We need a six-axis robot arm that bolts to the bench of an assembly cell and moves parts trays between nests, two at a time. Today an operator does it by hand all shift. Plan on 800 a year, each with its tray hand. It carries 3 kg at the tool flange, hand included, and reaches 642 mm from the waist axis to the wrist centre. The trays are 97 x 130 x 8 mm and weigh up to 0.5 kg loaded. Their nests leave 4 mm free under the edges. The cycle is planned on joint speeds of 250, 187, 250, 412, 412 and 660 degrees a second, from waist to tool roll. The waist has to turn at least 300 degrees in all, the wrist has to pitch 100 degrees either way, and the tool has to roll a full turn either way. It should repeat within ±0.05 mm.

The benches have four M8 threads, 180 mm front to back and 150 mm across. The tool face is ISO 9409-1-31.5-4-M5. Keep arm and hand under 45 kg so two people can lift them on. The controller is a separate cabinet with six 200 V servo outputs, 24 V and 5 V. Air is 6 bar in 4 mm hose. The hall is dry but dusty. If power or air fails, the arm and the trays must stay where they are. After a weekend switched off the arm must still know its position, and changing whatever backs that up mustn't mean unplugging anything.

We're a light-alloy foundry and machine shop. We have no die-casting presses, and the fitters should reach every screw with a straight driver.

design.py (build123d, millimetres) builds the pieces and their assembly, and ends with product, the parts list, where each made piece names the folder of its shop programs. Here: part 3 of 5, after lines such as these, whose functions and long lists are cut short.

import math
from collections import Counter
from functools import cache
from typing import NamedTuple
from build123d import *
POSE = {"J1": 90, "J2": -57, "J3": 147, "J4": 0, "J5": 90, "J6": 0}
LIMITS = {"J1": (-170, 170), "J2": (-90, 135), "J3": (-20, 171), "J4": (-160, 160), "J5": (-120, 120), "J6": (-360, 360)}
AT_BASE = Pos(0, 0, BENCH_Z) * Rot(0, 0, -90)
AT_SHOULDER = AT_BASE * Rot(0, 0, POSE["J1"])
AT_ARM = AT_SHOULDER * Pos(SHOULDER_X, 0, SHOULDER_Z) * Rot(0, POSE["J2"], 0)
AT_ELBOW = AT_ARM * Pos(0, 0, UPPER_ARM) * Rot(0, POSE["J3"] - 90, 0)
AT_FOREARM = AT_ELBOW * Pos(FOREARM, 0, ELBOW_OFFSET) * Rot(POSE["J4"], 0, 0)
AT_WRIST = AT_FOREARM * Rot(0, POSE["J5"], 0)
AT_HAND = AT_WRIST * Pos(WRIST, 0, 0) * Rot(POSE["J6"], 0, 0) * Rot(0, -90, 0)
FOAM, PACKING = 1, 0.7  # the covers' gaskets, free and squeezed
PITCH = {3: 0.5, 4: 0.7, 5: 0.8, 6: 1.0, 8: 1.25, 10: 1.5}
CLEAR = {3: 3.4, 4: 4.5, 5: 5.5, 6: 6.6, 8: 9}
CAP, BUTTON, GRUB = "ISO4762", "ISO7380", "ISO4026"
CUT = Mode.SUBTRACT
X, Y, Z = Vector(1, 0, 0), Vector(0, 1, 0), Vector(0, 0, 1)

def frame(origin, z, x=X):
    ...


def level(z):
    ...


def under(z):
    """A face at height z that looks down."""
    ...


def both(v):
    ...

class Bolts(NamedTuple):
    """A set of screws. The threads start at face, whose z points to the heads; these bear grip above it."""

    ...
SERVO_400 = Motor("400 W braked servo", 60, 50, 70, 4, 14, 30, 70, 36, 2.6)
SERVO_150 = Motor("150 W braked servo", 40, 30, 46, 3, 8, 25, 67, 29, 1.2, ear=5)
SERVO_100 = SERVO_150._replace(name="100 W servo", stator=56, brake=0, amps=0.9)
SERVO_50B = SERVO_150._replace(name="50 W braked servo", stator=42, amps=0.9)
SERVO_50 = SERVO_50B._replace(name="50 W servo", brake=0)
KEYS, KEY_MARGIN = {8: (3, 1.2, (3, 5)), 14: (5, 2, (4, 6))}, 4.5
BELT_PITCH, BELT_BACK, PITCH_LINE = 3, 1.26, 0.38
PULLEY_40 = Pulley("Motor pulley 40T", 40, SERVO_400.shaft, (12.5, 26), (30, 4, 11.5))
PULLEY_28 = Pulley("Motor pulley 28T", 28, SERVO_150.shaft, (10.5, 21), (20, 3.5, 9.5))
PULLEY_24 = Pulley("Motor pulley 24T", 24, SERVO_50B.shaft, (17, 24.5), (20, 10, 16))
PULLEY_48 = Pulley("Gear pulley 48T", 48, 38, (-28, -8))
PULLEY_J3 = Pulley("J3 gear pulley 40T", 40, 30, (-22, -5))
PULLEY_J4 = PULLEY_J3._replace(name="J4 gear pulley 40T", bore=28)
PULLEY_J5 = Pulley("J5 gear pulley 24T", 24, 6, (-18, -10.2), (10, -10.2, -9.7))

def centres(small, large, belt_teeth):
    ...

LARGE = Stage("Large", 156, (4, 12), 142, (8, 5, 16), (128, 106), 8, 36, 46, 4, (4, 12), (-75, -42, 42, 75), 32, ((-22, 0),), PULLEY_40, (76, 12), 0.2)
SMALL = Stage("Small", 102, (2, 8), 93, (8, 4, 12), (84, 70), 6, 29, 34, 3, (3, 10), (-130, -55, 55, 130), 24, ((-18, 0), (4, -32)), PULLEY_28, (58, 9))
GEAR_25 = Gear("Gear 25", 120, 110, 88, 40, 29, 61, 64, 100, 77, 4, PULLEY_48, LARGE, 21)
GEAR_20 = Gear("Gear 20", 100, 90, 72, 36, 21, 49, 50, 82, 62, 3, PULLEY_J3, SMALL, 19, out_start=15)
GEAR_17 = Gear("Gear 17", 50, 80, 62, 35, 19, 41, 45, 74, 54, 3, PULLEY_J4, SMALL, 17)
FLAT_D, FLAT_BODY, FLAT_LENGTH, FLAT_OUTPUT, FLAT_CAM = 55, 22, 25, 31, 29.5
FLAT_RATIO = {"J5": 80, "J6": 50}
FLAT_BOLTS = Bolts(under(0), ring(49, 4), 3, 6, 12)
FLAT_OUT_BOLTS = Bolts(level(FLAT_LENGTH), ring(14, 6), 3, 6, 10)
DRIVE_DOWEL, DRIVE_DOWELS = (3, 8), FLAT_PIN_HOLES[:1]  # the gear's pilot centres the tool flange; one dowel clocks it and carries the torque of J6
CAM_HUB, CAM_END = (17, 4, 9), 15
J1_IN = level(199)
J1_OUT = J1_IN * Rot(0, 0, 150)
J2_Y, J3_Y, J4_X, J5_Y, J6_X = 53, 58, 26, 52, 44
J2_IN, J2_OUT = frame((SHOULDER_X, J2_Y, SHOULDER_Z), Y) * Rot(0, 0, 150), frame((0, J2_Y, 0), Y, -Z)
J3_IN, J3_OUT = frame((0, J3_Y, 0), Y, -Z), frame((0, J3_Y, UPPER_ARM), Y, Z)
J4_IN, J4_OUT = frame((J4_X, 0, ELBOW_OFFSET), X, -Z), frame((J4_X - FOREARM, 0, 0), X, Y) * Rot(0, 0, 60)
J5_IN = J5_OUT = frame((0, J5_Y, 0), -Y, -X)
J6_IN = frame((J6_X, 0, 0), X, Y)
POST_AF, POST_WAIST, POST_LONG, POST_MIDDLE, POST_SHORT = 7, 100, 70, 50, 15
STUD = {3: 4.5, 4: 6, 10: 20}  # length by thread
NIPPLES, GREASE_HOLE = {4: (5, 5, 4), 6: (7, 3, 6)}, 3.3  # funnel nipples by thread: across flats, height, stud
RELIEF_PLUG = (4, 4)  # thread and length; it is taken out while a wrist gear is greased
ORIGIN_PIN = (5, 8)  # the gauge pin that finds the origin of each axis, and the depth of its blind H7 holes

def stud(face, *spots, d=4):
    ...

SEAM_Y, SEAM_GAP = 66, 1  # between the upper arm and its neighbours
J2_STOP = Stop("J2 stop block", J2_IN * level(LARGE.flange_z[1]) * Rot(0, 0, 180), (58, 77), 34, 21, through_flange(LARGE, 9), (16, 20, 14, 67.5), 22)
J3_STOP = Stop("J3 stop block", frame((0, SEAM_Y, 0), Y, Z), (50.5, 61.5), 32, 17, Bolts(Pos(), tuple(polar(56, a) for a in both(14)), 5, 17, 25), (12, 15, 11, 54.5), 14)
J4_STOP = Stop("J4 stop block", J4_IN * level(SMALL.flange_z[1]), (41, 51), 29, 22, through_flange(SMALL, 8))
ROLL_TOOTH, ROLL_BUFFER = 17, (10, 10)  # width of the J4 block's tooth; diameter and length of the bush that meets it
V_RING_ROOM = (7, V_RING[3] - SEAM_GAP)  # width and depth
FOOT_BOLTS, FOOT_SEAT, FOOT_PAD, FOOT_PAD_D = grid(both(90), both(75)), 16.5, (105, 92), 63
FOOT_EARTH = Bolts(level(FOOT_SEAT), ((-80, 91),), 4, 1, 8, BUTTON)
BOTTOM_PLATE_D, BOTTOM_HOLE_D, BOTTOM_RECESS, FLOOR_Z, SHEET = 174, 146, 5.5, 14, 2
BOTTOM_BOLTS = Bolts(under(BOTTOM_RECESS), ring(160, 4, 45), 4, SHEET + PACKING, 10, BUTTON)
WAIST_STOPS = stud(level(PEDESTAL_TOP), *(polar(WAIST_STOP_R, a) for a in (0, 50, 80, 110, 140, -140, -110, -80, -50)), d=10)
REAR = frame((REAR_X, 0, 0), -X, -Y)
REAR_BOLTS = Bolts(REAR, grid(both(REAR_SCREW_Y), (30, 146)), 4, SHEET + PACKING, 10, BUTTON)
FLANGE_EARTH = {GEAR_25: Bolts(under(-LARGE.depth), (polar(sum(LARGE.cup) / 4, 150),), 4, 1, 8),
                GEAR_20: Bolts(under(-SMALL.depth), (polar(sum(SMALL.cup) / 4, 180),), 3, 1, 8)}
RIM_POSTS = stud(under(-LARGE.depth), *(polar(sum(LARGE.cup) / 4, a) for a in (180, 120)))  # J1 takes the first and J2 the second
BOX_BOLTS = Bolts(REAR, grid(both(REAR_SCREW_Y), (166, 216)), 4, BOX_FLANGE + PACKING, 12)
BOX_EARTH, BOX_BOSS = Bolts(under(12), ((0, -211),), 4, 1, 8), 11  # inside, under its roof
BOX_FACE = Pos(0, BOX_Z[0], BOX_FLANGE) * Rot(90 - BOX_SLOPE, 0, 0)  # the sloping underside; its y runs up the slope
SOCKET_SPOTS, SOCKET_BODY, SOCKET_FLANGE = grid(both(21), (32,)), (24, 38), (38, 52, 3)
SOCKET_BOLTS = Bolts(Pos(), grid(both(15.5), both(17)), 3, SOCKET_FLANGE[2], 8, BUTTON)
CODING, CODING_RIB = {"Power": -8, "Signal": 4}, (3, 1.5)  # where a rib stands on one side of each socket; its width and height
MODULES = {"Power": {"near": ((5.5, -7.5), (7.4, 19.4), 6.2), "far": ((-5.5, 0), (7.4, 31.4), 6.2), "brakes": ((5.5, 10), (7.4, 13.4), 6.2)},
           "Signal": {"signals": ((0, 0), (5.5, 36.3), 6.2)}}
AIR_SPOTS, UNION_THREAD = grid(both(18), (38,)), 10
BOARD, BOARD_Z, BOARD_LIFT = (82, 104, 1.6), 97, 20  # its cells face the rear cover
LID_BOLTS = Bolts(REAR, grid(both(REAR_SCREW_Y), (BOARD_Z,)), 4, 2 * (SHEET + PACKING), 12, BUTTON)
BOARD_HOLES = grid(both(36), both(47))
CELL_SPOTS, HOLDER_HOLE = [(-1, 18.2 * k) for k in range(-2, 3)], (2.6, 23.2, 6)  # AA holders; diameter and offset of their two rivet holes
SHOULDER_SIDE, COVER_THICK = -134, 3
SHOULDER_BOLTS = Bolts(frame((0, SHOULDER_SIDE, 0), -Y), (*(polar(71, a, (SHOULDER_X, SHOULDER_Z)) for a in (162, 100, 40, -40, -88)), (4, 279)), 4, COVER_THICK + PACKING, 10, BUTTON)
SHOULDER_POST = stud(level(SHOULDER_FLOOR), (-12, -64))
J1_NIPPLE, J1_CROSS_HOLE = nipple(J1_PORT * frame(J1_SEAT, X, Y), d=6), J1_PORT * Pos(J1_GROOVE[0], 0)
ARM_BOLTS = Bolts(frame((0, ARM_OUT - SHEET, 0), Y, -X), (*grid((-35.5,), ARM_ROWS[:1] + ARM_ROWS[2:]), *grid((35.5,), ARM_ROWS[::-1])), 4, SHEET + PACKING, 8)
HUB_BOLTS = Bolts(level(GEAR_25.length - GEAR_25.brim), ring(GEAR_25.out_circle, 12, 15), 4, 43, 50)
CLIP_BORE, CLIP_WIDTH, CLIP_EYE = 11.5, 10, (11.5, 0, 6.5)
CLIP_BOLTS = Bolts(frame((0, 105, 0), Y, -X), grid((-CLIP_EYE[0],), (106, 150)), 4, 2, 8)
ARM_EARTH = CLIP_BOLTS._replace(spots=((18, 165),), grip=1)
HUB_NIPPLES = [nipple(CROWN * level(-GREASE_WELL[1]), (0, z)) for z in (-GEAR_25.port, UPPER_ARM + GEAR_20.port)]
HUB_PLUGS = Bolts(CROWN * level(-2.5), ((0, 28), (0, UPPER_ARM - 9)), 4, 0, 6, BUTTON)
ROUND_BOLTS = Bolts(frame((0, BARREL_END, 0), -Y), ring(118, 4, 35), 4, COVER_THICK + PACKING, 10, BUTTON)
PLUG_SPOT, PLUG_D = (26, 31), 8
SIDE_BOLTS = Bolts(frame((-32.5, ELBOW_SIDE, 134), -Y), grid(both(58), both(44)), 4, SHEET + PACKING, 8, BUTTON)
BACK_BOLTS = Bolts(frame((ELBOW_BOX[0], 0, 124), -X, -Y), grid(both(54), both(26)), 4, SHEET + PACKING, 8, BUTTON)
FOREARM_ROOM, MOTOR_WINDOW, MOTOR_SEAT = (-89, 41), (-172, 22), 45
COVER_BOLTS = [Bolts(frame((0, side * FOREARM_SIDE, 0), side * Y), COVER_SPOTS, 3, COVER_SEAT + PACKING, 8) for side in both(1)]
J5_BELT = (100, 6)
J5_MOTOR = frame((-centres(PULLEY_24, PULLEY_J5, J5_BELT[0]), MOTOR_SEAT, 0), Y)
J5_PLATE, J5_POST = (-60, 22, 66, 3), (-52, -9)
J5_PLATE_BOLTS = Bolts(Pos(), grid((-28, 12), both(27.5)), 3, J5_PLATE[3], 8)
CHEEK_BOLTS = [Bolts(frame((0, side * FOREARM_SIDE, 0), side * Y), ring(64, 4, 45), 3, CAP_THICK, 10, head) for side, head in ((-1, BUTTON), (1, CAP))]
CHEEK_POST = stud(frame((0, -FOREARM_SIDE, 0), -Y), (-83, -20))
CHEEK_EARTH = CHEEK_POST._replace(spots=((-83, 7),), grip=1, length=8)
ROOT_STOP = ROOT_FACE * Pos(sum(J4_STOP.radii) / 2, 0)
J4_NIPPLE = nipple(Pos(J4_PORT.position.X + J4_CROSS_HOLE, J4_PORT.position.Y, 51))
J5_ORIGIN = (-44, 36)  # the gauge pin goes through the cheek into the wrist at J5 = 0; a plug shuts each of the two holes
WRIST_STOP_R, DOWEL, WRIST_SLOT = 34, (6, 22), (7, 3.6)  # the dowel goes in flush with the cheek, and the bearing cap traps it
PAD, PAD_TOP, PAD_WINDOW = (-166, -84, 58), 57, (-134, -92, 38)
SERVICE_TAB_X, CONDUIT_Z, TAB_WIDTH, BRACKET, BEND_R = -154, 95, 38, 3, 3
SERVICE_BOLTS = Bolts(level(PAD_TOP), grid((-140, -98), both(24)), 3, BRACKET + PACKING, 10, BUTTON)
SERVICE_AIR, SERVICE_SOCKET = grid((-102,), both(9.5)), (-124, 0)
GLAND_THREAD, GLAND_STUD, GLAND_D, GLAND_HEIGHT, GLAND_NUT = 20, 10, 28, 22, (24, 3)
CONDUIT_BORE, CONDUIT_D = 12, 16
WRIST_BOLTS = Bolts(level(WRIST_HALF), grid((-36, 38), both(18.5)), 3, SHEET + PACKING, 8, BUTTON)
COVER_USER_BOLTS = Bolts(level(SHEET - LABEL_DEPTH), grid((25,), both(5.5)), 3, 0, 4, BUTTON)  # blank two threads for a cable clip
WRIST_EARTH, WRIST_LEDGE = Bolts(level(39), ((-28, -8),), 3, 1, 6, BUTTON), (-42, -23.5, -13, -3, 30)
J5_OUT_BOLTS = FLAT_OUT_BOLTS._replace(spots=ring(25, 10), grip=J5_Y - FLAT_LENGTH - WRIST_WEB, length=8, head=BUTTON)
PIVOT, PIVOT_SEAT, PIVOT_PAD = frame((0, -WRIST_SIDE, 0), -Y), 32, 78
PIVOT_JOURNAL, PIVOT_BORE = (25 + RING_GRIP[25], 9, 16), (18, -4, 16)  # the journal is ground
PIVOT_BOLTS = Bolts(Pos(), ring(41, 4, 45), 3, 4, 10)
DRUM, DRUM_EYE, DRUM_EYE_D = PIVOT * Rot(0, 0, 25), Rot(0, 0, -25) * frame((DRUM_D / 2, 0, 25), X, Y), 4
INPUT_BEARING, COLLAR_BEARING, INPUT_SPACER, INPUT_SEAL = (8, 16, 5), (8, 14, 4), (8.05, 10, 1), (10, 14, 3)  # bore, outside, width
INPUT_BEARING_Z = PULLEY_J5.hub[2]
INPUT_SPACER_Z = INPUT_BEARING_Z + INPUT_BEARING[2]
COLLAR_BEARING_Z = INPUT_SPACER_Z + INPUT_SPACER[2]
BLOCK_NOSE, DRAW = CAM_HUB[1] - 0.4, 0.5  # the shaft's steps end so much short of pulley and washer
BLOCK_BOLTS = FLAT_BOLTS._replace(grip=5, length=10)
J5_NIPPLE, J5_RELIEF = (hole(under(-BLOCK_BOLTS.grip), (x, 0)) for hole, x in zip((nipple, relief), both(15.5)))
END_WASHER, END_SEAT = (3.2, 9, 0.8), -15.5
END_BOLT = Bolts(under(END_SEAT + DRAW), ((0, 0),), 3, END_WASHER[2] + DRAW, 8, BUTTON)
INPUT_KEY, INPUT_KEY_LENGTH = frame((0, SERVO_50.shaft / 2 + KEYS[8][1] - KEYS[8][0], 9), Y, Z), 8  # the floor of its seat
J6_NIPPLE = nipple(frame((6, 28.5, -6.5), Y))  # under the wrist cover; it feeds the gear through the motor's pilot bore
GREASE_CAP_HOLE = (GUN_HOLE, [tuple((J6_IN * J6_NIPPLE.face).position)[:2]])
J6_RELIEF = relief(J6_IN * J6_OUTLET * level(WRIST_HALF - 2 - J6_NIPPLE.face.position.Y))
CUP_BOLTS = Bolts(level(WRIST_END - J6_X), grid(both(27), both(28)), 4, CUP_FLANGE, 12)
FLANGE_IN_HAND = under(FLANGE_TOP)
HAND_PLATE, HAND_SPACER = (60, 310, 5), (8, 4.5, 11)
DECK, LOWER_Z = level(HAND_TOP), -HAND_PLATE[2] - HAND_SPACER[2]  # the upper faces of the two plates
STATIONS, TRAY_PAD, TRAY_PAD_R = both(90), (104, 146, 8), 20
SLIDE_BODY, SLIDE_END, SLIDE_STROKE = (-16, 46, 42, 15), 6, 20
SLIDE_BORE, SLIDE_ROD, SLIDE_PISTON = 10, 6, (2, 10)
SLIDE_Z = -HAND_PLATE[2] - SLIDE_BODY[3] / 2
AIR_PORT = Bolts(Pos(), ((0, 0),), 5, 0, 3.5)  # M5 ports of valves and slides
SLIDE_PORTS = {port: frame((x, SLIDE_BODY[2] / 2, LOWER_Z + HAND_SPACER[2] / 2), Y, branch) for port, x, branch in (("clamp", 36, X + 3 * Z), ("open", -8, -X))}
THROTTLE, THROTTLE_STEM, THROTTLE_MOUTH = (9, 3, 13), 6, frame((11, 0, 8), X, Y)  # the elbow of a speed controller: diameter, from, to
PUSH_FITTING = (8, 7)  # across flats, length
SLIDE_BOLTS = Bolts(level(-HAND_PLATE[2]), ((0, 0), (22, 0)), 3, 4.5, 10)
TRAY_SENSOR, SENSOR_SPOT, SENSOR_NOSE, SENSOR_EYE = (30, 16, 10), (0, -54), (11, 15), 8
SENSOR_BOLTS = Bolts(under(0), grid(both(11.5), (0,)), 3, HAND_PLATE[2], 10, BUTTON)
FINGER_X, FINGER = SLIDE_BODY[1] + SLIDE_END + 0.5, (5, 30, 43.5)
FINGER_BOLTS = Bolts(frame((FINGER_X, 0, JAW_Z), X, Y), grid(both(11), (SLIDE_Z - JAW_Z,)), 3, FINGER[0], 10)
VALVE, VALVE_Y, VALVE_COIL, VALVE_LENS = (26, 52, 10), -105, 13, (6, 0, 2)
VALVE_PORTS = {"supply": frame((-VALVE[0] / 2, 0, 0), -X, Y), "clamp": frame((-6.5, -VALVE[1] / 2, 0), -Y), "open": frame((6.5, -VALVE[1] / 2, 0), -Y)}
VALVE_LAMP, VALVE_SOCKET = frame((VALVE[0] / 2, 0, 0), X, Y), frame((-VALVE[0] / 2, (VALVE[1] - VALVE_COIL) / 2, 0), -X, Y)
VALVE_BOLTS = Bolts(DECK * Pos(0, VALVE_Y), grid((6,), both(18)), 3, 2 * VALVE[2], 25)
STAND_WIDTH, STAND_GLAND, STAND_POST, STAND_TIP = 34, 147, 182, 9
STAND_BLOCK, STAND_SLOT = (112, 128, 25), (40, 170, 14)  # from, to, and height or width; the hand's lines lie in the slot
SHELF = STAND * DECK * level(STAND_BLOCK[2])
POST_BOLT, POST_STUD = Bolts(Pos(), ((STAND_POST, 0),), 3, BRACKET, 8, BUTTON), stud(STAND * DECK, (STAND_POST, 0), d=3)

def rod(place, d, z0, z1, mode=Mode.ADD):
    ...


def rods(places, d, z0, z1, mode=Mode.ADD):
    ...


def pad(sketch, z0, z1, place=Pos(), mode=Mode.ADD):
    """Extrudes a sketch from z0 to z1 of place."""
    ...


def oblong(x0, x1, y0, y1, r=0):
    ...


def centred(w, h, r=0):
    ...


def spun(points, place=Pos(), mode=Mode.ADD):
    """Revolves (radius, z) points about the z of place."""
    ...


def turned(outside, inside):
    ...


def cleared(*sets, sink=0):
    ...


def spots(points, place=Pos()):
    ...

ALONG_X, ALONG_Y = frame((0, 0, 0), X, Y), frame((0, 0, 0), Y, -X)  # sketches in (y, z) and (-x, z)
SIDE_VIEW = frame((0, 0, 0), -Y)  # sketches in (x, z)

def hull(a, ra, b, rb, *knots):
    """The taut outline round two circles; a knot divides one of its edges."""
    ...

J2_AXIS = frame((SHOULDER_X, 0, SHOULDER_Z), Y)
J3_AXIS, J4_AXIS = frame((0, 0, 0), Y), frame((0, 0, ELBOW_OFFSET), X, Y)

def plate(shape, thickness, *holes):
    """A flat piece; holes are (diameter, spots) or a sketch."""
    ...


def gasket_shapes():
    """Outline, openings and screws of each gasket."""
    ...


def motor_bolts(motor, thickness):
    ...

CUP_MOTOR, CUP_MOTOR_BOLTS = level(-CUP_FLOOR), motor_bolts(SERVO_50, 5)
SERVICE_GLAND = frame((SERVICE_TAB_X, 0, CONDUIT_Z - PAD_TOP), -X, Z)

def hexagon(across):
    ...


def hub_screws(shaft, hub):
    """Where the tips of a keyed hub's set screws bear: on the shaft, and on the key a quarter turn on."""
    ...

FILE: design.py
def make_belt(small, large, belt):
    """The large pulley is at the origin; the teeth are left off."""
    at = (centres(small, large, belt[0]), 0)
    with BuildPart() as part:
        pad(Face(hull((0, 0), large.outside / 2 + BELT_BACK, at, small.outside / 2 + BELT_BACK)), -belt[1] / 2, belt[1] / 2)
        pad(Face(hull((0, 0), large.outside / 2 + 0.02, at, small.outside / 2 + 0.02)), -belt[1], belt[1], mode=CUT)
    return part.part


def make_battery_board():
    d, u, v = HOLDER_HOLE
    return plate(centred(*BOARD[:2]), BOARD[2], (3.2, BOARD_HOLES), (d, [(x + s * u, y + s * v) for x, y in CELL_SPOTS for s in both(1)]))


SOCKET_REAR, HOOD_LENGTH, HOOD_CLAMP = -9, 86, 12
LATCH, BARB = (10, 1, 24), (0.5, 6, 9)  # width, thickness, length; height, from, to


def latch_barbs(play, mode):
    for turn in (0, 180):
        pad(oblong(-LATCH[0] / 2 - play, LATCH[0] / 2 + play, SOCKET_BODY[1] / 2 - BARB[0] - play, SOCKET_BODY[1] / 2), BARB[1] - play, BARB[2] + play, Rot(0, 0, turn), mode)


def coding_rib(kind, play, mode):
    width, height = CODING_RIB
    pad(oblong(0, SOCKET_BODY[0] / 2 + height + play, CODING[kind] - width / 2 - play, CODING[kind] + width / 2 + play), 0, 16, mode=mode)


def make_socket(kind):
    with BuildPart() as part:
        pad(centred(*SOCKET_BODY, 4.5), SOCKET_REAR, 16)
        pad(centred(*SOCKET_FLANGE[:2], 3), 0, SOCKET_FLANGE[2])
        latch_barbs(0.1, CUT)
        coding_rib(kind, 0, Mode.ADD)
        for spot, size, depth in MODULES[kind].values():
            pad(centred(*size), 0, depth, Pos(*spot, SOCKET_REAR), CUT)
        cleared(SOCKET_BOLTS)
    return part.part


def make_hood(kind):
    with BuildPart() as part:
        pad(centred(34, 50, 5), 6, HOOD_LENGTH - HOOD_CLAMP)
        fillet(part.edges().group_by(Axis.Z)[-1], 4)
        pad(centred(24, 36, 8), HOOD_LENGTH - HOOD_CLAMP, HOOD_LENGTH)
        pad(centred(36, 52, 5), 6, HOOD_LENGTH / 2)
        pad(centred(20, 58, 2), 8, 40)
        pad(centred(*SOCKET_BODY, 4.5), 0, 16, mode=CUT)
        (width, thickness, length), y = LATCH, SOCKET_BODY[1] / 2
        for turn in (0, 180):
            pad(oblong(-width / 2 - 1, width / 2 + 1, y - 1, y + thickness + 1.5), 0, BARB[1] + length, Rot(0, 0, turn), CUT)
            pad(oblong(-width / 2, width / 2, y, y + thickness), BARB[1], BARB[1] + length, Rot(0, 0, turn))
        latch_barbs(0, Mode.ADD)
        coding_rib(kind, 0.2, CUT)
    return part.part


UNION_TOP, UNION_ELBOW = 13, (14, -9)


def make_bulkhead_elbow():
    with BuildPart() as part:
        rod(Pos(), UNION_THREAD, UNION_ELBOW[1] - 5, UNION_TOP)
        pad(hexagon(13), -3, 0)
        rod(frame((0, 0, UNION_ELBOW[1]), X, Y), 9, 0, UNION_ELBOW[0])
        rod(Pos(), 2.5, UNION_ELBOW[1] - 2, UNION_TOP, CUT)
        rod(frame((0, 0, UNION_ELBOW[1]), X, Y), 2.4, 0, UNION_ELBOW[0], CUT)
    return part.part


def make_bulkhead_union():
    with BuildPart() as part:
        rod(Pos(), UNION_THREAD, -UNION_TOP, UNION_TOP)
        pad(hexagon(13), -3, 0)
        rod(Pos(), 2.5, -UNION_TOP, UNION_TOP, CUT)
    return part.part


SOCKET_INSERT, SOCKET_HEADER = (7, -8, 9), (15, 5, 4.5)


def make_hand_socket_insert():
    d, low, high = SOCKET_INSERT
    with BuildPart() as part:
        turned([(d, low, -2), (d + 1.5, -2, 0), (d, 0, high)], [])
        pad(centred(*SOCKET_HEADER[:2]), low, low + SOCKET_HEADER[2])
    return part.part


def make_hand_socket():
    insert = make_hand_socket_insert()
    with BuildPart() as part:
        rod(Pos(), UNION_THREAD, 0, 7)
        pad(hexagon(13), -3, 0)
        add(insert, mode=CUT)
    return part.part


def make_gland():
    r, bore, thread, mouth = GLAND_D / 2, CONDUIT_BORE / 2 + 1, GLAND_THREAD / 2, CONDUIT_D / 2
    with BuildPart() as part:
        spun([(bore, -GLAND_STUD), (thread, -GLAND_STUD), (thread, 0), (r, 0), (r, GLAND_HEIGHT - 4), (r - 4, GLAND_HEIGHT), (mouth, GLAND_HEIGHT), (mouth, 6), (bore, 6)])
    return part.part


def make_stand_post():
    height = STAND_BLOCK[2]
    with BuildPart() as part:
        pad(hexagon(5), 0, height)
        rod(Pos(), POST_STUD.d, -POST_STUD.length, 0)
        rod(level(height), POST_BOLT.d, -POST_BOLT.length, 0, CUT)
    return part.part


def air_ports(ports):
    rods(ports.values(), AIR_PORT.d, -AIR_PORT.thread, 0, CUT)


def make_push_fitting():
    across, length = PUSH_FITTING
    with BuildPart() as part:
        pad(hexagon(across), 0, length / 2)
        turned([(AIR_PORT.d, -AIR_PORT.length, 0), (across - 0.2, 0, length)], [])
        rod(Pos(), 2.5, -AIR_PORT.length, length, CUT)
    return part.part


def make_throttle_stem():
    """Banjo bolt, lock nut and needle knob of a speed controller."""
    _, low, high = THROTTLE
    with BuildPart() as part:
        turned([(AIR_PORT.d, -AIR_PORT.length, 0), (THROTTLE_STEM, 0, high + 1), (3, high + 1, high + 5), (THROTTLE_STEM, high + 5, high + 9)], [])
        pad(hexagon(8), 0, low)
        pad(hexagon(7), high, high + 2.5)
    return part.part


def make_throttle_elbow():
    d, low, high = THROTTLE
    with BuildPart() as part:
        rod(Pos(), d, low, high)
        rod(THROTTLE_MOUTH, d - 1, -THROTTLE_MOUTH.position.X, 0)
        rod(Pos(), THROTTLE_STEM, low, high, CUT)
        rod(THROTTLE_MOUTH, 2.5, -THROTTLE_MOUTH.position.X, 0, CUT)
    return part.part


def make_tray_sensor():
    with BuildPart() as part:
        pad(centred(*TRAY_SENSOR[:2], 1.5), 0, TRAY_SENSOR[2])
        turned([(SENSOR_NOSE[0], -SENSOR_NOSE[1], 1)], [])
        rods(SENSOR_BOLTS.places(), SENSOR_BOLTS.d, -SENSOR_BOLTS.thread, 0, CUT)
    return part.part


def slide_rods(d, x0, x1, mode):
    rods([frame((0, y, SLIDE_Z), X, Y) for y in both(SLIDE_BORE)], d, x0, x1, mode)


def make_slide_body():
    x0, x1, width, height = SLIDE_BODY
    with BuildPart() as part:
        pad(oblong(x0, x1, -width / 2, width / 2, 1), SLIDE_Z - height / 2, SLIDE_Z + height / 2)
        air_ports(SLIDE_PORTS)
        slide_rods(SLIDE_ROD + 0.06, SLIDE_PISTON[0], x1, CUT)
        slide_rods(SLIDE_BORE + 0.06, SLIDE_PISTON[0], SLIDE_PISTON[1] + SLIDE_STROKE, CUT)
        rods(SLIDE_BOLTS.places(), 3, -7, 0, CUT)
    return part.part


def make_slide_rod():
    with BuildPart() as part:
        slide_rods(SLIDE_ROD, SLIDE_PISTON[0], FINGER_X - 1, Mode.ADD)
        slide_rods(SLIDE_BORE, *SLIDE_PISTON, Mode.ADD)
        pad(centred(SLIDE_BODY[2] - 2, SLIDE_BODY[3] - 1), -SLIDE_END, 0, frame((FINGER_X, 0, SLIDE_Z), X, Y))
        rods(FINGER_BOLTS.places(), 3, -SLIDE_END, 0, CUT)
    return part.part


def make_valve():
    """A spool body between two coils."""
    w, length, height = VALVE
    with BuildPart() as part:
        pad(centred(w - 1, length - 1), *both(height / 2 - 0.5))
        pad(centred(w, length - 2 * VALVE_COIL - 1, 1), *both(height / 2))
        for side in both(1):
            pad(oblong(*both(w / 2), *sorted((side * length / 2, side * (length / 2 - VALVE_COIL))), 1), *both(height / 2))
        air_ports(VALVE_PORTS)
        rods(spots(VALVE_BOLTS.spots), CLEAR[VALVE_BOLTS.d], *both(height / 2), CUT)
        pad(centred(8.3, 5), -4.7, 0, VALVE_SOCKET, CUT)
    return part.part


# ---- Pieces
PAINT, CASTING, BAR, SHEET_ALLOY = "#d3d2bd paint", "aluminium A356", "aluminium 6061-T6", "aluminium 5052-H32"
PIECES = {}


def made(material, finish, *names):
    for name in names:
        PIECES[name] = {"folder": name.lower().replace(" ", "_"), "material": material, "finish": finish}


def bought(name, sold_as, finish, material, grams, *threads):
    PIECES[name] = {"bought": sold_as, "finish": finish, "material": material, "grams": grams, "threads": [t for group in threads for t in group]}


def female(bolts, depth=None):
    return [{"male": False, "d": bolts.d, "pitch": PITCH[bolts.d], "from": a.position, "to": b.position} for a, b in zip(bolts.places(), bolts.places(-(depth or bolts.thread)))]


def axial(male, d, pitch, z0, z1):
    return [{"male": male, "d": d, "pitch": pitch, "from": [0, 0, z0], "to": [0, 0, z1]}]


def hub_threads(shaft, hub):
    d = KEYS[shaft][2][0]
    return [thread for tip in hub_screws(shaft, hub) for thread in female(stud(tip * level(hub[0] / 2 - math.hypot(tip.position.X, tip.position.Y)), (0, 0), d=d), (hub[0] - shaft) / 2)]


made(CASTING, PAINT, "Pedestal", "Connector box", "Shoulder", "Upper arm", "Elbow block", "Forearm", "Wrist housing")  # the foundry delivers them solution treated and aged to T6
made(SHEET_ALLOY, PAINT, "Shoulder cover", "Upper arm cover", "Elbow round cover", "Elbow side cover", "Elbow rear cover", "Wrist cover")
made("steel DC01", PAINT, "Bottom plate", "Rear cover", "Battery lid")
made("ABS", "#d3d2bd plastic", "Forearm cover")
made("mild steel S235", "zinc steel", "Large motor plate", "Small motor plate", "J5 motor plate")
made(BAR, "aluminium", *(f"{g.name} flange" for g in (GEAR_25, GEAR_20, GEAR_17)), *(p.name for p in (PULLEY_48, PULLEY_J3, PULLEY_J4, PULLEY_J5)))
made(BAR, "aluminium", J2_STOP.name, J3_STOP.name, J4_STOP.name, "J5 bearing block", "J5 bearing cap", "J6 gear cup", "Hand top plate", "Hand lower plate", "Hand spacer", "Hand pilot", "Finger")
made(BAR, "black anodised", "Tray stop", "Stand block")
made("acetal (POM)", "white plastic", "J5 cable drum", *(f"{g.name} guard tube" for g in (GEAR_25, GEAR_20, GEAR_17)))
made("acetal (POM)", "black plastic", "Tray pad")
made("steel C45", "blackened steel", "J5 input shaft", "J5 pivot")
made("steel C45", "nickel", "Tool flange")
made("foam", "dark grey rubber", *(f"{name} gasket" for name in gasket_shapes()))  # closed-cell neoprene, self-adhesive
made("FR4", "green", "Battery board")
made("stainless steel 304", "stainless steel", "Service plate", "Conduit stand")

for servo, masses in ((SERVO_400, (900, 330, 400, 70)), (SERVO_150, (460, 140, 200, 50)), (SERVO_100, (370, 110, 0, 50)), (SERVO_50B, (220, 70, 200, 50)), (SERVO_50, (220, 70, 0, 50))):
    for item, finish, grams in zip(("stator", "rotor", "brake", "encoder"), ("black paint", "steel", "dark grey paint", "black plastic"), masses):
        if grams:
            bought(f"{servo.name} {item}", f"AC {servo.name} motor 200 V, {servo.square} mm frame, keyed and sealed shaft, absolute encoder with hold-up capacitor", finish, "steel", grams)
for unit, masses in ((GEAR_25, (510, 260, 490, 420, 410)), (GEAR_20, (360, 150, 290, 290, 280)), (GEAR_17, (270, 100, 230, 220, 170))):
    sold_as = f"hollow strain wave reducer size {unit.name[-2:]}, {unit.ratio}:1, with crossed roller bearing"
    tapping = ([female(unit.spline_bolts())], [], [female(HUB_BOLTS)] * (unit is GEAR_25), [], [female(unit.pulley_bolts())])
    for item, grams, threads in zip(("circular spline", "inner race", "outer race", "flexspline", "wave generator"), masses, tapping):
        bought(f"{unit.name} {item}", sold_as, "steel", "steel", grams, *threads)
    bought(f"{unit.name} lip seal", sold_as, "black rubber", "rubber NBR", 4)
for axis, ratio in FLAT_RATIO.items():
    sold_as = f"flat strain wave reducer size 14, {ratio}:1, with crossed roller bearing"
    bought(f"{axis} circular spline", sold_as, "steel", "steel", 220, female(FLAT_BOLTS))
    bought(f"{axis} flexspline", sold_as, "steel", "steel", 80, female(J5_OUT_BOLTS if axis == "J5" else FLAT_OUT_BOLTS, 6))
    bought(f"{axis} O-ring", sold_as, "black rubber", "rubber NBR", 0.1)
    bought(f"{axis} wave generator", sold_as, "steel", "steel", 50, hub_threads(SERVO_50.shaft, CAM_HUB))
for name, (teeth, width) in (("Large belt", LARGE.belt), ("Small belt", SMALL.belt), ("J5 belt", J5_BELT)):
    bought(name, f"timing belt {teeth * BELT_PITCH}-3GT-{width}, glass cord", "black rubber", "rubber CR", round(teeth * width / 130))
for wheel, grams in ((PULLEY_40, 48), (PULLEY_28, 19), (PULLEY_24, 13)):
    bought(wheel.name, f"flanged timing pulley 3GT, {wheel.teeth} teeth, bore {wheel.bore} H7 with keyway", "aluminium", "aluminium", grams, hub_threads(wheel.bore, wheel.hub))
for name, length in (("Waist tie post", POST_WAIST), ("Long tie post", POST_LONG), ("Tie post", POST_MIDDLE), ("Short tie post", POST_SHORT)):
    bought(name, f"hex spacer M4 x {length}", "nickel", "steel", round(length / 3), axial(True, 4, PITCH[4], 0, -STUD[4]))
bought("Board spacer", f"hex spacer M3 x {BOARD_LIFT}, tapped through", "brass", "brass", 3, axial(False, 3, PITCH[3], 0, BOARD_LIFT))
bought("Cable clip", f"P-clip for a {CLIP_BORE} mm bundle", "white plastic", "PA6", 1)
for axis, stop, grams in (("J2", J2_STOP, 7), ("J3", J3_STOP, 4)):
    bought(f"{axis} buffer", "urethane buffer {} x {}, 90 Shore A, on an M4 stud".format(*stop.buffer), "black rubber", "TPU", grams, axial(True, 4, PITCH[4], 0, -STUD[4]))
bought("J4 buffer", "urethane bush {} x {} x {}, 90 Shore A".format(DOWEL[0], *ROLL_BUFFER), "black rubber", "TPU", 0.6)
bought("Waist stop pin", f"socket cap screw M{WAIST_STOPS.d} x {WAIST_STOPS.length}, grade 12.9, zinc flake to ISO 10683", "zinc flake steel", "steel", 26, axial(True, WAIST_STOPS.d, PITCH[WAIST_STOPS.d], 0, -WAIST_STOPS.length))
for name, thread in (("Grease nipple", 4), ("Waist grease nipple", J1_NIPPLE.d)):
    bought(name, f"funnel grease nipple M{thread}", "nickel", "steel", thread // 3, axial(True, thread, PITCH[thread], 0, -NIPPLES[thread][2]))
bought("Relief plug", "button head sealing screw M{} x {}".format(*RELIEF_PLUG), "nickel", "steel", 1, axial(True, RELIEF_PLUG[0], PITCH[RELIEF_PLUG[0]], 0, -RELIEF_PLUG[1]))
bought("Origin plug", f"push-in plug for a {ORIGIN_PIN[0]} mm hole", "dark grey rubber", "rubber NBR", 0.2)
for axis, size, free in (("J2", 160, 144), ("J3", 130, 117)):
    bought(f"{axis} seam seal", f"V-ring VL-{size}, NBR, free bore {free}", "black rubber", "rubber NBR", size // 8)
bought("Input seal", "shaft lip seal G {} x {} x {}, NBR".format(*INPUT_SEAL), "black rubber", "rubber NBR", 0.5)
bought("Input spacer", "ground inner ring spacer 8 x 10 x 1", "steel", "steel", 0.2)
bought("Input key", f"parallel key DIN 6885 A 3 x 3 x {INPUT_KEY_LENGTH}", "steel", "steel", 0.5)
bought("End washer", "large washer ISO 7093 for M3", "zinc steel", "steel", 0.3)
bought("Wave washer", "wave washer for a 37 mm bearing seat", "blackened steel", "spring steel", 0.5)
PIECES["Wave washer"]["flexible"] = True
for kind, contacts in (("Power", "40 crimp contacts, 250 V 5 A, and a leading earth contact bonded to the shell"), ("Signal", "34 crimp contacts, 50 V 2 A")):
    bought(f"{kind} socket", f"coded rectangular panel socket, {contacts}", "nickel", "zinc", 60)
    bought(f"{kind} plug", f"coded rectangular cable plug with latching hood, {contacts}", "nickel", "zinc", 140)
bought("Bulkhead elbow", "push-in bulkhead elbow for 4 mm hose, M10x1", "nickel", "brass", 12, axial(True, UNION_THREAD, 1, 0, UNION_TOP))
bought("Bulkhead union", "push-in bulkhead union for 4 mm hose, M10x1", "nickel", "brass", 11, axial(True, UNION_THREAD, 1, 0, UNION_TOP))
bought("Hand socket", "M8 panel socket, 12 pins, M10x1 mounting, with a header behind", "nickel", "brass", 5, axial(True, UNION_THREAD, 1, 0, 7))
bought("Hand socket insert", PIECES["Hand socket"]["bought"], "black plastic", "PA6", 1)
bought("Panel nut", "panel nut M10x1, 13 across flats", "nickel", "brass", 2, axial(False, UNION_THREAD, 1, 0, 3))
bought("Conduit gland", f"conduit fitting M20x1.5 for {CONDUIT_BORE} mm conduit", "black plastic", "PA6", 12, axial(True, GLAND_THREAD, 1.5, 0, -GLAND_STUD))
bought("Gland nut", "gland lock nut M20x1.5", "nickel", "brass", 5, axial(False, GLAND_THREAD, 1.5, 0, GLAND_NUT[1]))
bought("Stand post", f"hex spacer M3 x {STAND_BLOCK[2]}, male and female", "nickel", "steel", 4, axial(True, 3, PITCH[3], 0, -POST_STUD.length), axial(False, 3, PITCH[3], STAND_BLOCK[2], STAND_BLOCK[2] - POST_BOLT.length))
bought("Grease cap", f"push-in cap for a {GREASE_CAP_HOLE[0]} mm hole", "dark grey rubber", "rubber NBR", 0.2)
bought("Blanking screw", f"button head sealing screw M3 x {COVER_USER_BOLTS.length}", "blackened steel", "steel", 0.4, axial(True, 3, PITCH[3], 0, -COVER_USER_BOLTS.length))
bought("Blanking plug", "blanking plug for an 8 mm hole", "dark grey rubber", "rubber NBR", 1)
bought("Air slide body", f"double-acting twin-rod air cylinder, bore {SLIDE_BORE}, stroke {SLIDE_STROKE}, with two reed sensors", "dark grey paint", "aluminium", 95, female(SLIDE_BOLTS, 7),
       *(female(AIR_PORT.at(port)) for port in SLIDE_PORTS.values()))
bought("Air slide rod", PIECES["Air slide body"]["bought"], "steel", "steel", 40, female(FINGER_BOLTS, SLIDE_END))
# The valve stays as it was when power fails, and its check valve keeps the air in the cylinder when the supply does
bought("Valve", "5/2 double solenoid valve 24 V 0.5 W, detented, 10 wide, with inlet check valve, lamp and M5 ports", "black plastic", "PBT-GF30", 40, *(female(AIR_PORT.at(port)) for port in VALVE_PORTS.values()))
bought("Valve lens", PIECES["Valve"]["bought"], "#f01e28 plastic", "PC", 0.1)
PORT_STUD = axial(True, AIR_PORT.d, PITCH[AIR_PORT.d], 0, -AIR_PORT.length)
bought("Push fitting", "straight push-in fitting M5 for 4 mm hose", "nickel", "brass", 2, PORT_STUD)
bought("Speed controller stem", "elbow speed controller M5 for 4 mm hose, meter-out", "nickel", "brass", 5, PORT_STUD)
bought("Speed controller elbow", PIECES["Speed controller stem"]["bought"], "black plastic", "PBT-GF30", 2)
bought("Tray sensor", "photoelectric sensor 24 V 20 mA, PNP, 30 mm with background suppression, with lead", "black plastic", "PBT-GF30", 12, female(SENSOR_BOLTS))
for name, number, grams in (("Input bearing", "688", 4), ("Collar bearing", "MR148", 2), ("Pivot bearing", "6805", 22)):
    for item in ("inner", "outer"):
        bought(f"{name} {item}", f"ball bearing {number}-2RS, sealed on both sides", "steel", "steel", grams / 2)
for name, sold_as in (("Washer", "ISO7089 M8"), ("Stop dowel", f"ISO2338 {DOWEL[0]}x{DOWEL[1]}"), ("Flange dowel", "ISO2338 5x10"), ("Drive dowel", "ISO2338 {}x{}".format(*DRIVE_DOWEL))):
    PIECES[name] = {"bought": sold_as}

# ---- Order of assembly; each step also places its copies
# Set screws, stop pins, posts and all screws of the drives go in with medium threadlocker, which has no join of its own
# Dowels are m6 in H7, drawn at their nominal size
PLACES, BODIES, TAGS, EARTHS = {}, {"base": []}, {}, {}
ORDER, JOINS, JOINTS, COUPLES = [], [], [], []
SCREW_NAMES = {CAP: "Cap screw", BUTTON: "Button screw", GRUB: "Set screw"}


def way(place):
    return Plane(place).z_dir


def copy(piece, body, place):
    PLACES.setdefault(piece, []).append(place)
    name = f"{piece}-{len(PLACES[piece])}"
    BODIES.setdefault(body, []).append(name)
    return name


def put(steps, names, side=None, travel=40, **words):
    steps.append({"put": names if isinstance(names, list) else [names], **({"from": side, "travel": travel} if side else {}), **words})
    return names


def group(steps, name, inner):
    steps.append({"group": name, "steps": inner})
    return "@" + name


def screw(body, place, kind, d, length):
    name = f"{SCREW_NAMES[kind]} M{d}x{length}"
    PIECES[name] = {"bought": f"{kind} M{d}x{length}", "finish": "nickel"}
    return copy(name, body, place)


def fasten(steps, body, place, bolts, reach=4):
    bolts = bolts.at(place)
    return put(steps, [screw(body, p, bolts.head, bolts.d, bolts.length) for p in bolts.places(bolts.grip)], way(bolts.face), bolts.length + reach)


def mount(steps, piece, body, place, travel=20):
    """A piece that comes down its own z."""
    return put(steps, copy(piece, body, place), way(place), travel)


def cover(piece, body, place, bolts, lift=0):
    mount(ORDER, f"{piece.rpartition(' ')[0]} gasket", body, place * bolts.face * level(lift))
    mount(ORDER, piece, body, place * bolts.face * level(lift + PACKING))
    fasten(ORDER, body, place, bolts)


def set_screws(steps, body, place, shaft, hub):
    d, length = KEYS[shaft][2]
    for tip in hub_screws(shaft, hub):
        put(steps, screw(body, place * tip * level(length), GRUB, d, length), way(place * tip), 14)


UNFOLDED = {"J3": {"J2": 0}, "J4": {"J3": 90}, "J6": {"J5": 0}}

def hinge(name, on, moves, place):
    JOINTS.append({"name": name, "type": "hinge", "on": on, "moves": moves, "at": place.position, "axis": way(place)})
    if name in LIMITS:
        JOINTS[-1]["range"] = [v - POSE[name] for v in LIMITS[name]]
    if name in UNFOLDED:
        JOINTS[-1]["after"] = {axis: angle - POSE[axis] for axis, angle in UNFOLDED[name].items()}


def servo_motor(steps, axis, motor, body, place):
    parts = [copy(f"{motor.name} {item}", f"{axis} rotor" if item == "rotor" else body, place) for item in ("stator", "rotor", "encoder", "brake")[:4 if motor.brake else 3]]
    TAGS[axis] = {"stator": parts[0], "rotor": parts[1], "encoder": parts[2], "motor": motor, "at": place}
    hinge(f"{axis} rotor", body, f"{axis} rotor", place)
    put(steps, parts)


MOTOR_POSTS = {"J1": "Waist tie post", "J2": "Long tie post", "J3": "Tie post", "J4": "Tie post", "J5": "Long tie post"}


def motor_group(axis, motor, pulley, body, place, plate_name, plate_at, thickness, post_at, belt_name, belt_at):
    """A motor with its plate, pulley and tie post. Its belt comes with it, and slides over the free end of the gear's pulley."""
    steps, rotor, up = [], f"{axis} rotor", way(place)
    servo_motor(steps, axis, motor, body, place)
    put(steps, copy(plate_name, body, plate_at), up)
    fasten(steps, body, place, motor_bolts(motor, thickness))
    hub = put(steps, copy(pulley.name, rotor, place), up)
    set_screws(steps, rotor, place, motor.shaft, pulley.hub)
    TAGS[axis].update(pulley=hub, post=mount(steps, MOTOR_POSTS[axis], body, post_at))
    band = put(steps, copy(belt_name, body, belt_at), in_place="threaded")
    COUPLES.append({"follows": rotor, "drive": f"{axis} input", "between": [hub, TAGS[f"{axis} input"]], "belt": band})
    return group(ORDER, f"{axis} motor", steps)


def hollow_gear(steps, axis, gear, fixed, moving, inside, outside):
    """A hollow gear with its guard tube and pulley."""
    shaft = f"{axis} input"
    parts = [copy(f"{gear.name} {item}", body, place) for item, body, place in (
        ("circular spline", fixed, inside), ("inner race", fixed, inside), ("outer race", moving, outside),
        ("lip seal", moving, outside), ("flexspline", moving, outside), ("wave generator", shaft, inside))]
    put(steps, parts)
    TAGS[shaft] = put(steps, copy(gear.pulley.name, shaft, inside), -way(inside), 45)
    fasten(steps, shaft, inside, gear.pulley_bolts())
    JOINS.append([mount(steps, f"{gear.name} guard tube", moving, outside, 90), parts[4], "snap"])
    hinge(axis, fixed, moving, inside)
    hinge(shaft, fixed, shaft, inside)
    COUPLES.append({"follows": shaft, "drive": axis, "ratio": -gear.ratio, "between": [parts[5], parts[4]], "unit": True})


def belt_stage(axis, gear, motor, body, inside, travel, aside=0, post=0):
    stage, at = gear.stage, inside * gear.motor_place()
    back = inside * level(-stage.depth - stage.plate)
    unit = motor_group(axis, motor, stage.pulley, body, at, f"{stage.name} motor plate", back, stage.plate, back * Pos(*stage.posts[post]) * under(0),
                       f"{stage.name} belt", back * level(sum(stage.pulley.toothed) / 2))
    put(ORDER, unit, path=[way(inside) * -35, way(inside) * -5 - Plane(inside).x_dir * aside, way(inside) * (40 - travel)])
    fasten(ORDER, body, inside, stage.plate_bolts(), travel)


def stop_block(steps, stop, body, link):
    inner, foot = [], link * stop.foot
    put(inner, copy(stop.name, body, foot))
    for bolts in stop.buffer_seats() if stop.buffer else ():
        studs(inner, f"{stop.name[:2]} buffer", body, foot, bolts)
    put(steps, group(ORDER, stop.name, inner), way(foot), 35)
    fasten(steps, body, foot, stop.screws, 20)
    if stop.buffer:
        size = f"M{stop.screws.d}x{stop.screws.length}"
        PIECES[f"Cap screw {size}"].update(bought=f"{CAP} {size} grade 12.9", finish="blackened steel")  # the stop block's screws take the blow of an overrun


def link_screws(steps, stage, body, link, inside, stop=None):
    """Fixes a gear flange; two of its screws may go through a stop block."""
    bolts, taken = stage.link_bolts(), stop.screws.at(stop.foot).places() if stop else []
    free = [spot for spot, place in zip(bolts.spots, bolts.at(inside).places()) if all((place.position - other.position).length > 1 for other in taken)]
    fasten(steps, body, link * inside, bolts._replace(spots=free))
    if stop:
        stop_block(steps, stop, body, link)


def gear_flange(steps, gear, body, link, inside, stop=None):
    mount(steps, f"{gear.name} flange", body, link * inside, 75)
    link_screws(steps, gear.stage, body, link, inside, stop)


def earth_screw(steps, body, place, bolts, reach=4, name=None):
    EARTHS[name or body] = (fasten(steps, body, place, bolts, reach)[0], bolts.at(place))


def link_with_gear(axis, gear, piece, fixed, moving, link, inside, outside):
    """A casting with the gear that drives it screwed to it."""
    unit, steps = [], []
    hollow_gear(unit, axis, gear, fixed, moving, inside, link * outside)
    unit = group(ORDER, f"{axis} gear", unit)
    put(steps, copy(piece, moving, link))
    put(steps, unit, -way(inside), 45)
    fasten(steps, moving, link * outside, gear.race_bolts())
    return steps


def studs(steps, piece, body, link, bolts, travel=10):
    return [mount(steps, piece, body, p, travel) for p in bolts.at(link).places()]


def assemble_waist():
    put(ORDER, copy("Pedestal", "base", AT_BASE))
    mount(ORDER, "Rear gasket", "base", AT_BASE * REAR)
    gear_flange(ORDER, GEAR_25, "base", AT_BASE, J1_IN)
    mount(ORDER, "Waist stop pin", "base", WAIST_STOPS.at(AT_BASE).places()[0])
    steps = link_with_gear("J1", GEAR_25, "Shoulder", "base", "shoulder", AT_SHOULDER, AT_BASE * J1_IN, J1_OUT)
    way_out = [Vector(40, 0, 45), way(AT_SHOULDER * SIDE_VIEW) * 150]
    studs(steps, "Waist grease nipple", "shoulder", AT_SHOULDER, J1_NIPPLE, 40)
    TAGS["shoulder post"] = put(steps, [copy("Tie post", "shoulder", SHOULDER_POST.at(AT_SHOULDER).places()[0])], path=[Z * 10, way(AT_SHOULDER * ALONG_X) * 50, *way_out])
    put(ORDER, group(ORDER, "shoulder", steps), Z, 90)
    fasten(ORDER, "base", AT_BASE * J1_IN, GEAR_25.spline_bolts(), 200)
    belt_stage("J1", GEAR_25, SERVO_400, "base", AT_BASE * J1_IN, 200)
    earth_screw(ORDER, "base", AT_BASE * J1_IN, FLANGE_EARTH[GEAR_25])
    TAGS["base post"] = mount(ORDER, "Long tie post", "base", RIM_POSTS.at(AT_BASE * J1_IN).places()[0], 180)


def assemble_shoulder():
    inside, unit = AT_SHOULDER * J2_IN, []
    hollow_gear(unit, "J2", GEAR_25, "shoulder", "upper arm", inside, AT_ARM * J2_OUT)
    put(unit, copy("Gear 25 flange", "shoulder", inside), -way(inside), 60)
    fasten(unit, "shoulder", inside, GEAR_25.spline_bolts())
    earth_screw(unit, "shoulder", inside, FLANGE_EARTH[GEAR_25])
    TAGS["barrel post"] = mount(unit, "Long tie post", "shoulder", RIM_POSTS.at(inside).places()[1])
    put(ORDER, group(ORDER, "J2 gear", unit), way(inside), 180)
    link_screws(ORDER, LARGE, "shoulder", AT_SHOULDER, J2_IN, J2_STOP)
    JOINS.append([mount(ORDER, "J2 seam seal", "shoulder", AT_SHOULDER * J2_AXIS * level(SEAM_Y - V_RING_ROOM[1]), 60), "Gear 25 flange-2", "press"])
    belt_stage("J2", GEAR_25, SERVO_400, "shoulder", inside, 200, 6)
    steps = link_with_gear("J3", GEAR_20, "Upper arm", "elbow", "upper arm", AT_ARM, AT_ELBOW * J3_IN, J3_OUT)
    JOINTS[-2].update(on="upper arm", moves="elbow")  # here the link before the joint holds the flexspline
    COUPLES[-1]["ratio"] = GEAR_20.ratio
    studs(steps, "Cable clip", "upper arm", AT_ARM, CLIP_BOLTS, 35)
    fasten(steps, "upper arm", AT_ARM, CLIP_BOLTS, 30)
    earth_screw(steps, "upper arm", AT_ARM, ARM_EARTH, 30)
    for bolts in HUB_NIPPLES:
        studs(steps, "Grease nipple", "upper arm", AT_ARM, bolts, 15)
    fasten(steps, "upper arm", AT_ARM, HUB_PLUGS)
    put(ORDER, group(ORDER, "upper arm", steps), way(inside), 80)
    fasten(ORDER, "upper arm", AT_ARM * J2_OUT, HUB_BOLTS)


def assemble_elbow():
    j3, j4, steps = AT_ELBOW * J3_IN, AT_ELBOW * J4_IN, []
    put(steps, copy("Elbow block", "elbow", AT_ELBOW))
    gear_flange(steps, GEAR_20, "elbow", AT_ELBOW, J3_IN)
    gear_flange(steps, GEAR_17, "elbow", AT_ELBOW, J4_IN, J4_STOP)
    stop_block(steps, J3_STOP, "elbow", AT_ELBOW)
    JOINS.append([mount(steps, "J3 seam seal", "elbow", AT_ELBOW * J3_AXIS * level(SEAM_Y - V_RING_ROOM[1]), 40), "Elbow block-1", "press"])
    earth_screw(steps, "elbow", j3, FLANGE_EARTH[GEAR_20])
    put(ORDER, group(ORDER, "elbow", steps), -way(j3), 70)
    fasten(ORDER, "elbow", j3, GEAR_20.spline_bolts(), 150)
    belt_stage("J3", GEAR_20, SERVO_150, "elbow", j3, 150)
    steps = link_with_gear("J4", GEAR_17, "Forearm", "elbow", "forearm", AT_FOREARM, j4, J4_OUT)
    dowel = mount(steps, "Stop dowel", "forearm", AT_FOREARM * ROOT_STOP * level(-DOWEL[1] / 2), 45)
    JOINS.extend([[dowel, "Forearm-1", "press"], [mount(steps, "J4 buffer", "forearm", AT_FOREARM * ROOT_STOP, 45), dowel, "press"]])
    studs(steps, "Grease nipple", "forearm", AT_FOREARM, J4_NIPPLE, 15)
    earth_screw(steps, "forearm", AT_FOREARM, CHEEK_EARTH)
    mount(steps, "Service gasket", "forearm", AT_FOREARM * SERVICE_BOLTS.face)
    TAGS["cheek post"] = studs(steps, "Short tie post", "forearm", AT_FOREARM, CHEEK_POST)
    put(ORDER, group(ORDER, "forearm", steps), way(j4), 80)
    fasten(ORDER, "elbow", j4, GEAR_17.spline_bolts(), 130)
    belt_stage("J4", GEAR_17, SERVO_100, "elbow", j4, 130, post=1)


def bearing(steps, name, inner, outer, place, side, journal):
    """A ball bearing, pressed on its journal by the inner ring."""
    rings = put(steps, [copy(f"{name} inner", inner, place), copy(f"{name} outer", outer, place)], side, 25)
    JOINS.append([rings[0], journal, "press"])
    return rings[1]


def assemble_wrist():
    j5, pivot, left = AT_FOREARM * J5_IN, AT_WRIST * PIVOT, way(AT_FOREARM * ALONG_Y)
    steps = []
    put(steps, copy("Wrist housing", "wrist", AT_WRIST))
    studs(steps, "Relief plug", "wrist", AT_WRIST, J6_RELIEF)
    earth_screw(steps, "wrist", AT_WRIST, WRIST_EARTH, 10)
    put(ORDER, group(ORDER, "wrist", steps), way(AT_FOREARM * ALONG_X), 110)
    gear = put(ORDER, [copy("J5 circular spline", "forearm", j5), copy("J5 flexspline", "wrist", AT_WRIST * J5_OUT), copy("J5 O-ring", "forearm", j5)], left)
    fasten(ORDER, "wrist", AT_WRIST * J5_OUT, J5_OUT_BOLTS, 80)
    journal = mount(ORDER, "J5 pivot", "wrist", pivot, 30)
    fasten(ORDER, "wrist", pivot, PIVOT_BOLTS)
    JOINS.append([mount(ORDER, "Stop dowel", "forearm", AT_FOREARM * CHEEK_BOLTS[0].face * Pos(-WRIST_STOP_R, 0, -DOWEL[1]), 25), "Forearm-1", "press"])
    bearing(ORDER, "Pivot bearing", "wrist", "forearm", pivot * level(PIVOT_JOURNAL[1]), -left, journal)
    mount(ORDER, "Wave washer", "forearm", pivot * level(PIVOT_JOURNAL[2]))
    mount(ORDER, "J5 bearing cap", "forearm", AT_FOREARM * PIVOT)
    fasten(ORDER, "forearm", AT_FOREARM, CHEEK_BOLTS[0])
    JOINS.append([mount(ORDER, "J5 cable drum", "wrist", AT_WRIST * DRUM, 35), journal, "press"])
    JOINS.append([mount(ORDER, "Origin plug", "forearm", AT_FOREARM * CHEEK_BOLTS[0].face * Pos(*J5_ORIGIN)), "Forearm-1", "press"])

    steps = []
    shaft = put(steps, copy("J5 input shaft", "J5 input", j5))
    rings = [bearing(steps, "Collar bearing", "J5 input", "forearm", j5 * level(COLLAR_BEARING_Z), left, shaft)]
    put(steps, copy("Input spacer", "J5 input", j5 * level(INPUT_SPACER_Z)), left)
    block = put(steps, copy("J5 bearing block", "forearm", j5), left)
    rings.append(bearing(steps, "Input bearing", "J5 input", "forearm", j5 * level(INPUT_BEARING_Z), left, shaft))
    JOINS.extend([outer, block, "glue"] for outer in rings)  # retaining compound
    JOINS.append([mount(steps, "Input seal", "forearm", j5 * level(BLOCK_NOSE - INPUT_SEAL[2])), block, "press"])
    studs(steps, "Grease nipple", "forearm", j5, J5_NIPPLE)
    studs(steps, "Relief plug", "forearm", j5, J5_RELIEF)
    mount(steps, "Input key", "J5 input", j5 * INPUT_KEY)
    cam = mount(steps, "J5 wave generator", "J5 input", j5)
    set_screws(steps, "J5 input", j5, SERVO_50.shaft, CAM_HUB)
    TAGS["J5 input"] = put(steps, copy(PULLEY_J5.name, "J5 input", j5), left)
    mount(steps, "End washer", "J5 input", j5 * under(END_SEAT))
    fasten(steps, "J5 input", j5, END_BOLT)
    put(ORDER, group(ORDER, "J5 input", steps), left)
    fasten(ORDER, "forearm", j5, BLOCK_BOLTS)
    fasten(ORDER, "forearm", AT_FOREARM, CHEEK_BOLTS[1])
    hinge("J5", "forearm", "wrist", AT_FOREARM * ALONG_Y)
    hinge("J5 input", "forearm", "J5 input", AT_FOREARM * ALONG_Y * level(J5_Y))
    COUPLES.append({"follows": "J5 input", "drive": "J5", "ratio": -FLAT_RATIO["J5"], "between": [cam, gear[1]], "unit": True})
    at = AT_FOREARM * J5_MOTOR
    put(ORDER, motor_group("J5", SERVO_50B, PULLEY_24, "forearm", at * Rot(0, 0, 90), "J5 motor plate", at, J5_PLATE[3], at * Pos(*J5_POST) * under(0),
                           "J5 belt", j5 * level(J5_Y - MOTOR_SEAT - sum(PULLEY_24.toothed) / 2)), left, 110)
    fasten(ORDER, "forearm", at, J5_PLATE_BOLTS)

    j6, steps = AT_WRIST * J6_IN, []
    out = AT_HAND * FLANGE_IN_HAND
    servo_motor(steps, "J6", SERVO_50, "wrist", j6 * CUP_MOTOR)
    cam = mount(steps, "J6 wave generator", "J6 rotor", j6)
    set_screws(steps, "J6 rotor", j6, SERVO_50.shaft, CAM_HUB)
    motor, steps = group(ORDER, "J6 motor", steps), []
    put(steps, copy("J6 gear cup", "wrist", j6))
    gear = put(steps, [copy("J6 circular spline", "wrist", j6), copy("J6 flexspline", "hand", out), copy("J6 O-ring", "wrist", j6)], way(j6))
    fasten(steps, "wrist", j6, FLAT_BOLTS)
    put(steps, motor, -way(j6))
    fasten(steps, "wrist", j6 * CUP_MOTOR, CUP_MOTOR_BOLTS)
    put(ORDER, group(ORDER, "J6 drive", steps), way(j6), 90)
    fasten(ORDER, "wrist", j6, CUP_BOLTS, 60)
    studs(ORDER, "Grease nipple", "wrist", j6, J6_NIPPLE, 25)
    steps = []
    flange = put(steps, copy("Tool flange", "hand", out))
    for place in spots(DRIVE_DOWELS, out):
        JOINS.append([mount(steps, "Drive dowel", "hand", place * under(FLAT_LENGTH + DRIVE_DOWEL[1] / 2)), flange, "press"])
    put(ORDER, group(ORDER, "tool flange", steps), way(out), 20)
    fasten(ORDER, "hand", out, FLAT_OUT_BOLTS, 50)
    hinge("J6", "wrist", "hand", j6)
    COUPLES.append({"follows": "J6 rotor", "drive": "J6", "ratio": -FLAT_RATIO["J6"], "between": [cam, gear[1]], "unit": True})


def through_panel(steps, body, place, thickness, *pieces):
    """A fitting that comes from behind a sheet, and its nut."""
    put(steps, [copy(piece, body, place) for piece in pieces], -way(place), 20)
    mount(steps, "Panel nut", body, place * level(thickness))


def gland(steps, body, place):
    mount(steps, "Conduit gland", body, place, 12)
    mount(steps, "Gland nut", body, place * under(-BRACKET), 10)


REAR_AT, SERVICE_AT = AT_BASE * REAR * level(PACKING), AT_FOREARM * level(PAD_TOP + PACKING)
BOARD_AT = REAR_AT * frame((0, BOARD_Z, -BOARD_LIFT), -Z, -X)
SOCKETS_AT = dict(zip(CODING, spots(SOCKET_SPOTS, REAR_AT * BOX_FACE)))
UNIONS_AT = spots(AIR_SPOTS, REAR_AT) + [p * Rot(0, 0, 180) for p in spots(SERVICE_AIR, SERVICE_AT)]
GLANDS_AT = [SERVICE_AT * SERVICE_GLAND * level(BRACKET / 2), AT_HAND * SHELF * Pos(STAND_GLAND, 0, BRACKET)]
VALVES_AT = [AT_HAND * VALVE_BOLTS.face * level((k + 0.5) * VALVE[2]) * Rot(180 * k, 0, 0) for k in (0, 1)]
STATIONS_AT = [AT_HAND * Pos(0, y) for y in STATIONS]
SENSORS_AT = [at * Pos(*SENSOR_SPOT, LOWER_Z) for at in STATIONS_AT]


def assemble_panels():
    steps = []
    put(steps, copy("Rear cover", "base", REAR_AT))
    put(steps, [copy("Board spacer", "base", p) for p in spots(BOARD_HOLES, BOARD_AT * level(-BOARD_LIFT))], way(BOARD_AT))
    fasten(steps, "base", BOARD_AT, Bolts(under(-BOARD_LIFT), BOARD_HOLES, 3, SHEET, 6, BUTTON))
    mount(steps, "Battery board", "base", BOARD_AT)
    fasten(steps, "base", BOARD_AT, Bolts(Pos(), BOARD_HOLES, 3, BOARD[2], 6, BUTTON))
    for place in UNIONS_AT[:2]:
        through_panel(steps, "base", place, SHEET, "Bulkhead union")
    put(ORDER, group(ORDER, "rear cover", steps), way(REAR_AT))
    fasten(ORDER, "base", AT_BASE, REAR_BOLTS)
    steps = []
    put(steps, copy("Connector box", "base", REAR_AT))
    earth_screw(steps, "base", REAR_AT, BOX_EARTH, 15, "box")
    for kind, place in SOCKETS_AT.items():
        mount(steps, f"{kind} socket", "base", place)
        fasten(steps, "base", place, SOCKET_BOLTS)
    put(ORDER, group(ORDER, "connector box", steps), way(REAR_AT))
    fasten(ORDER, "base", AT_BASE, BOX_BOLTS)
    steps = []
    put(steps, copy("Service plate", "forearm", SERVICE_AT))
    gland(steps, "forearm", GLANDS_AT[0])
    through_panel(steps, "forearm", SERVICE_AT * Pos(*SERVICE_SOCKET), BRACKET, "Hand socket", "Hand socket insert")
    for place in UNIONS_AT[2:]:
        through_panel(steps, "forearm", place, BRACKET, "Bulkhead elbow")
    put(ORDER, group(ORDER, "service plate", steps), way(SERVICE_AT))
    fasten(ORDER, "forearm", AT_FOREARM, SERVICE_BOLTS)

def assemble_covers():
    cover("Bottom plate", "base", AT_BASE, BOTTOM_BOLTS)
    cover("Battery lid", "base", AT_BASE, LID_BOLTS, SHEET + PACKING)
    cover("Shoulder cover", "shoulder", AT_SHOULDER, SHOULDER_BOLTS)
    cover("Upper arm cover", "upper arm", AT_ARM, ARM_BOLTS)
    cover("Elbow round cover", "elbow", AT_ELBOW, ROUND_BOLTS)
    JOINS.append([mount(ORDER, "Blanking plug", "elbow", AT_ELBOW * ROUND_BOLTS.face * Pos(*PLUG_SPOT, COVER_THICK)), "Elbow round cover-1", "snap"])
    cover("Elbow side cover", "elbow", AT_ELBOW, SIDE_BOLTS)
    cover("Elbow rear cover", "elbow", AT_ELBOW, BACK_BOLTS)
    for bolts in COVER_BOLTS:
        cover("Forearm cover", "forearm", AT_FOREARM, bolts)
    cover("Wrist cover", "wrist", AT_WRIST, WRIST_BOLTS)
    lid = AT_WRIST * WRIST_BOLTS.face * level(PACKING)
    studs(ORDER, "Blanking screw", "wrist", lid, COVER_USER_BOLTS)
    JOINS.append([mount(ORDER, "Grease cap", "wrist", lid * Pos(*GREASE_CAP_HOLE[1][0], SHEET)), "Wrist cover-1", "press"])
    JOINS.append([mount(ORDER, "Origin plug", "wrist", AT_WRIST * PIVOT * Pos(*J5_ORIGIN), 50), "Wrist housing-1", "press"])
    for place in spots(FOOT_BOLTS, AT_BASE * level(FOOT_SEAT)):
        path = [Z * 40, Vector(place.position.X, place.position.Y)]
        put(ORDER, copy("Washer", "base", place), path=path)
        TAGS.setdefault("bench bolts", []).append(put(ORDER, screw("base", place * level(1.6), CAP, 8, 30), path=path))
    PIECES["Cap screw M8x30"]["hosted"] = True
    place = FOOT_EARTH.at(AT_BASE).places(FOOT_EARTH.grip)[0]
    TAGS["foot earth"] = put(ORDER, screw("base", place, BUTTON, FOOT_EARTH.d, FOOT_EARTH.length), path=[Z * 20, X * 80])
    for kind, place in SOCKETS_AT.items():
        JOINS.append([mount(ORDER, f"{kind} plug", "base", place), f"{kind} socket-1", "snap"])


def air_slide(k, at):
    """A slide with its two speed controllers."""
    steps = []
    put(steps, [copy("Air slide body", "hand", at), copy("Air slide rod", f"finger {k}", at)])
    for port, place in SLIDE_PORTS.items():
        TAGS[f"slide {k} {port}"] = put(steps, [copy(f"Speed controller {item}", "hand", at * place) for item in ("stem", "elbow")], way(at * place), 10)[1]
    JOINTS.append({"name": f"finger {k}", "type": "slide", "on": "hand", "moves": f"finger {k}", "at": (at * FINGER_BOLTS.face).position, "axis": way(at * ALONG_X), "range": [0, SLIDE_STROKE]})
    return group(ORDER, f"slide {k}", steps)


def valve(k, at):
    """A valve with its three fittings."""
    steps = []
    put(steps, [copy("Valve", "hand", at), copy("Valve lens", "hand", at * VALVE_LAMP)])
    for port, place in VALVE_PORTS.items():
        TAGS[f"valve {k} {port}"] = mount(steps, "Push fitting", "hand", at * place, 10)
    return group(ORDER, f"valve {k}", steps)


def lower_plate():
    steps = []
    put(steps, copy("Hand lower plate", "hand", AT_HAND * level(LOWER_Z - HAND_PLATE[2])))
    for at in SENSORS_AT:
        mount(steps, "Tray sensor", "hand", at)
        fasten(steps, "hand", at, SENSOR_BOLTS)
    return group(ORDER, "lower plate", steps)
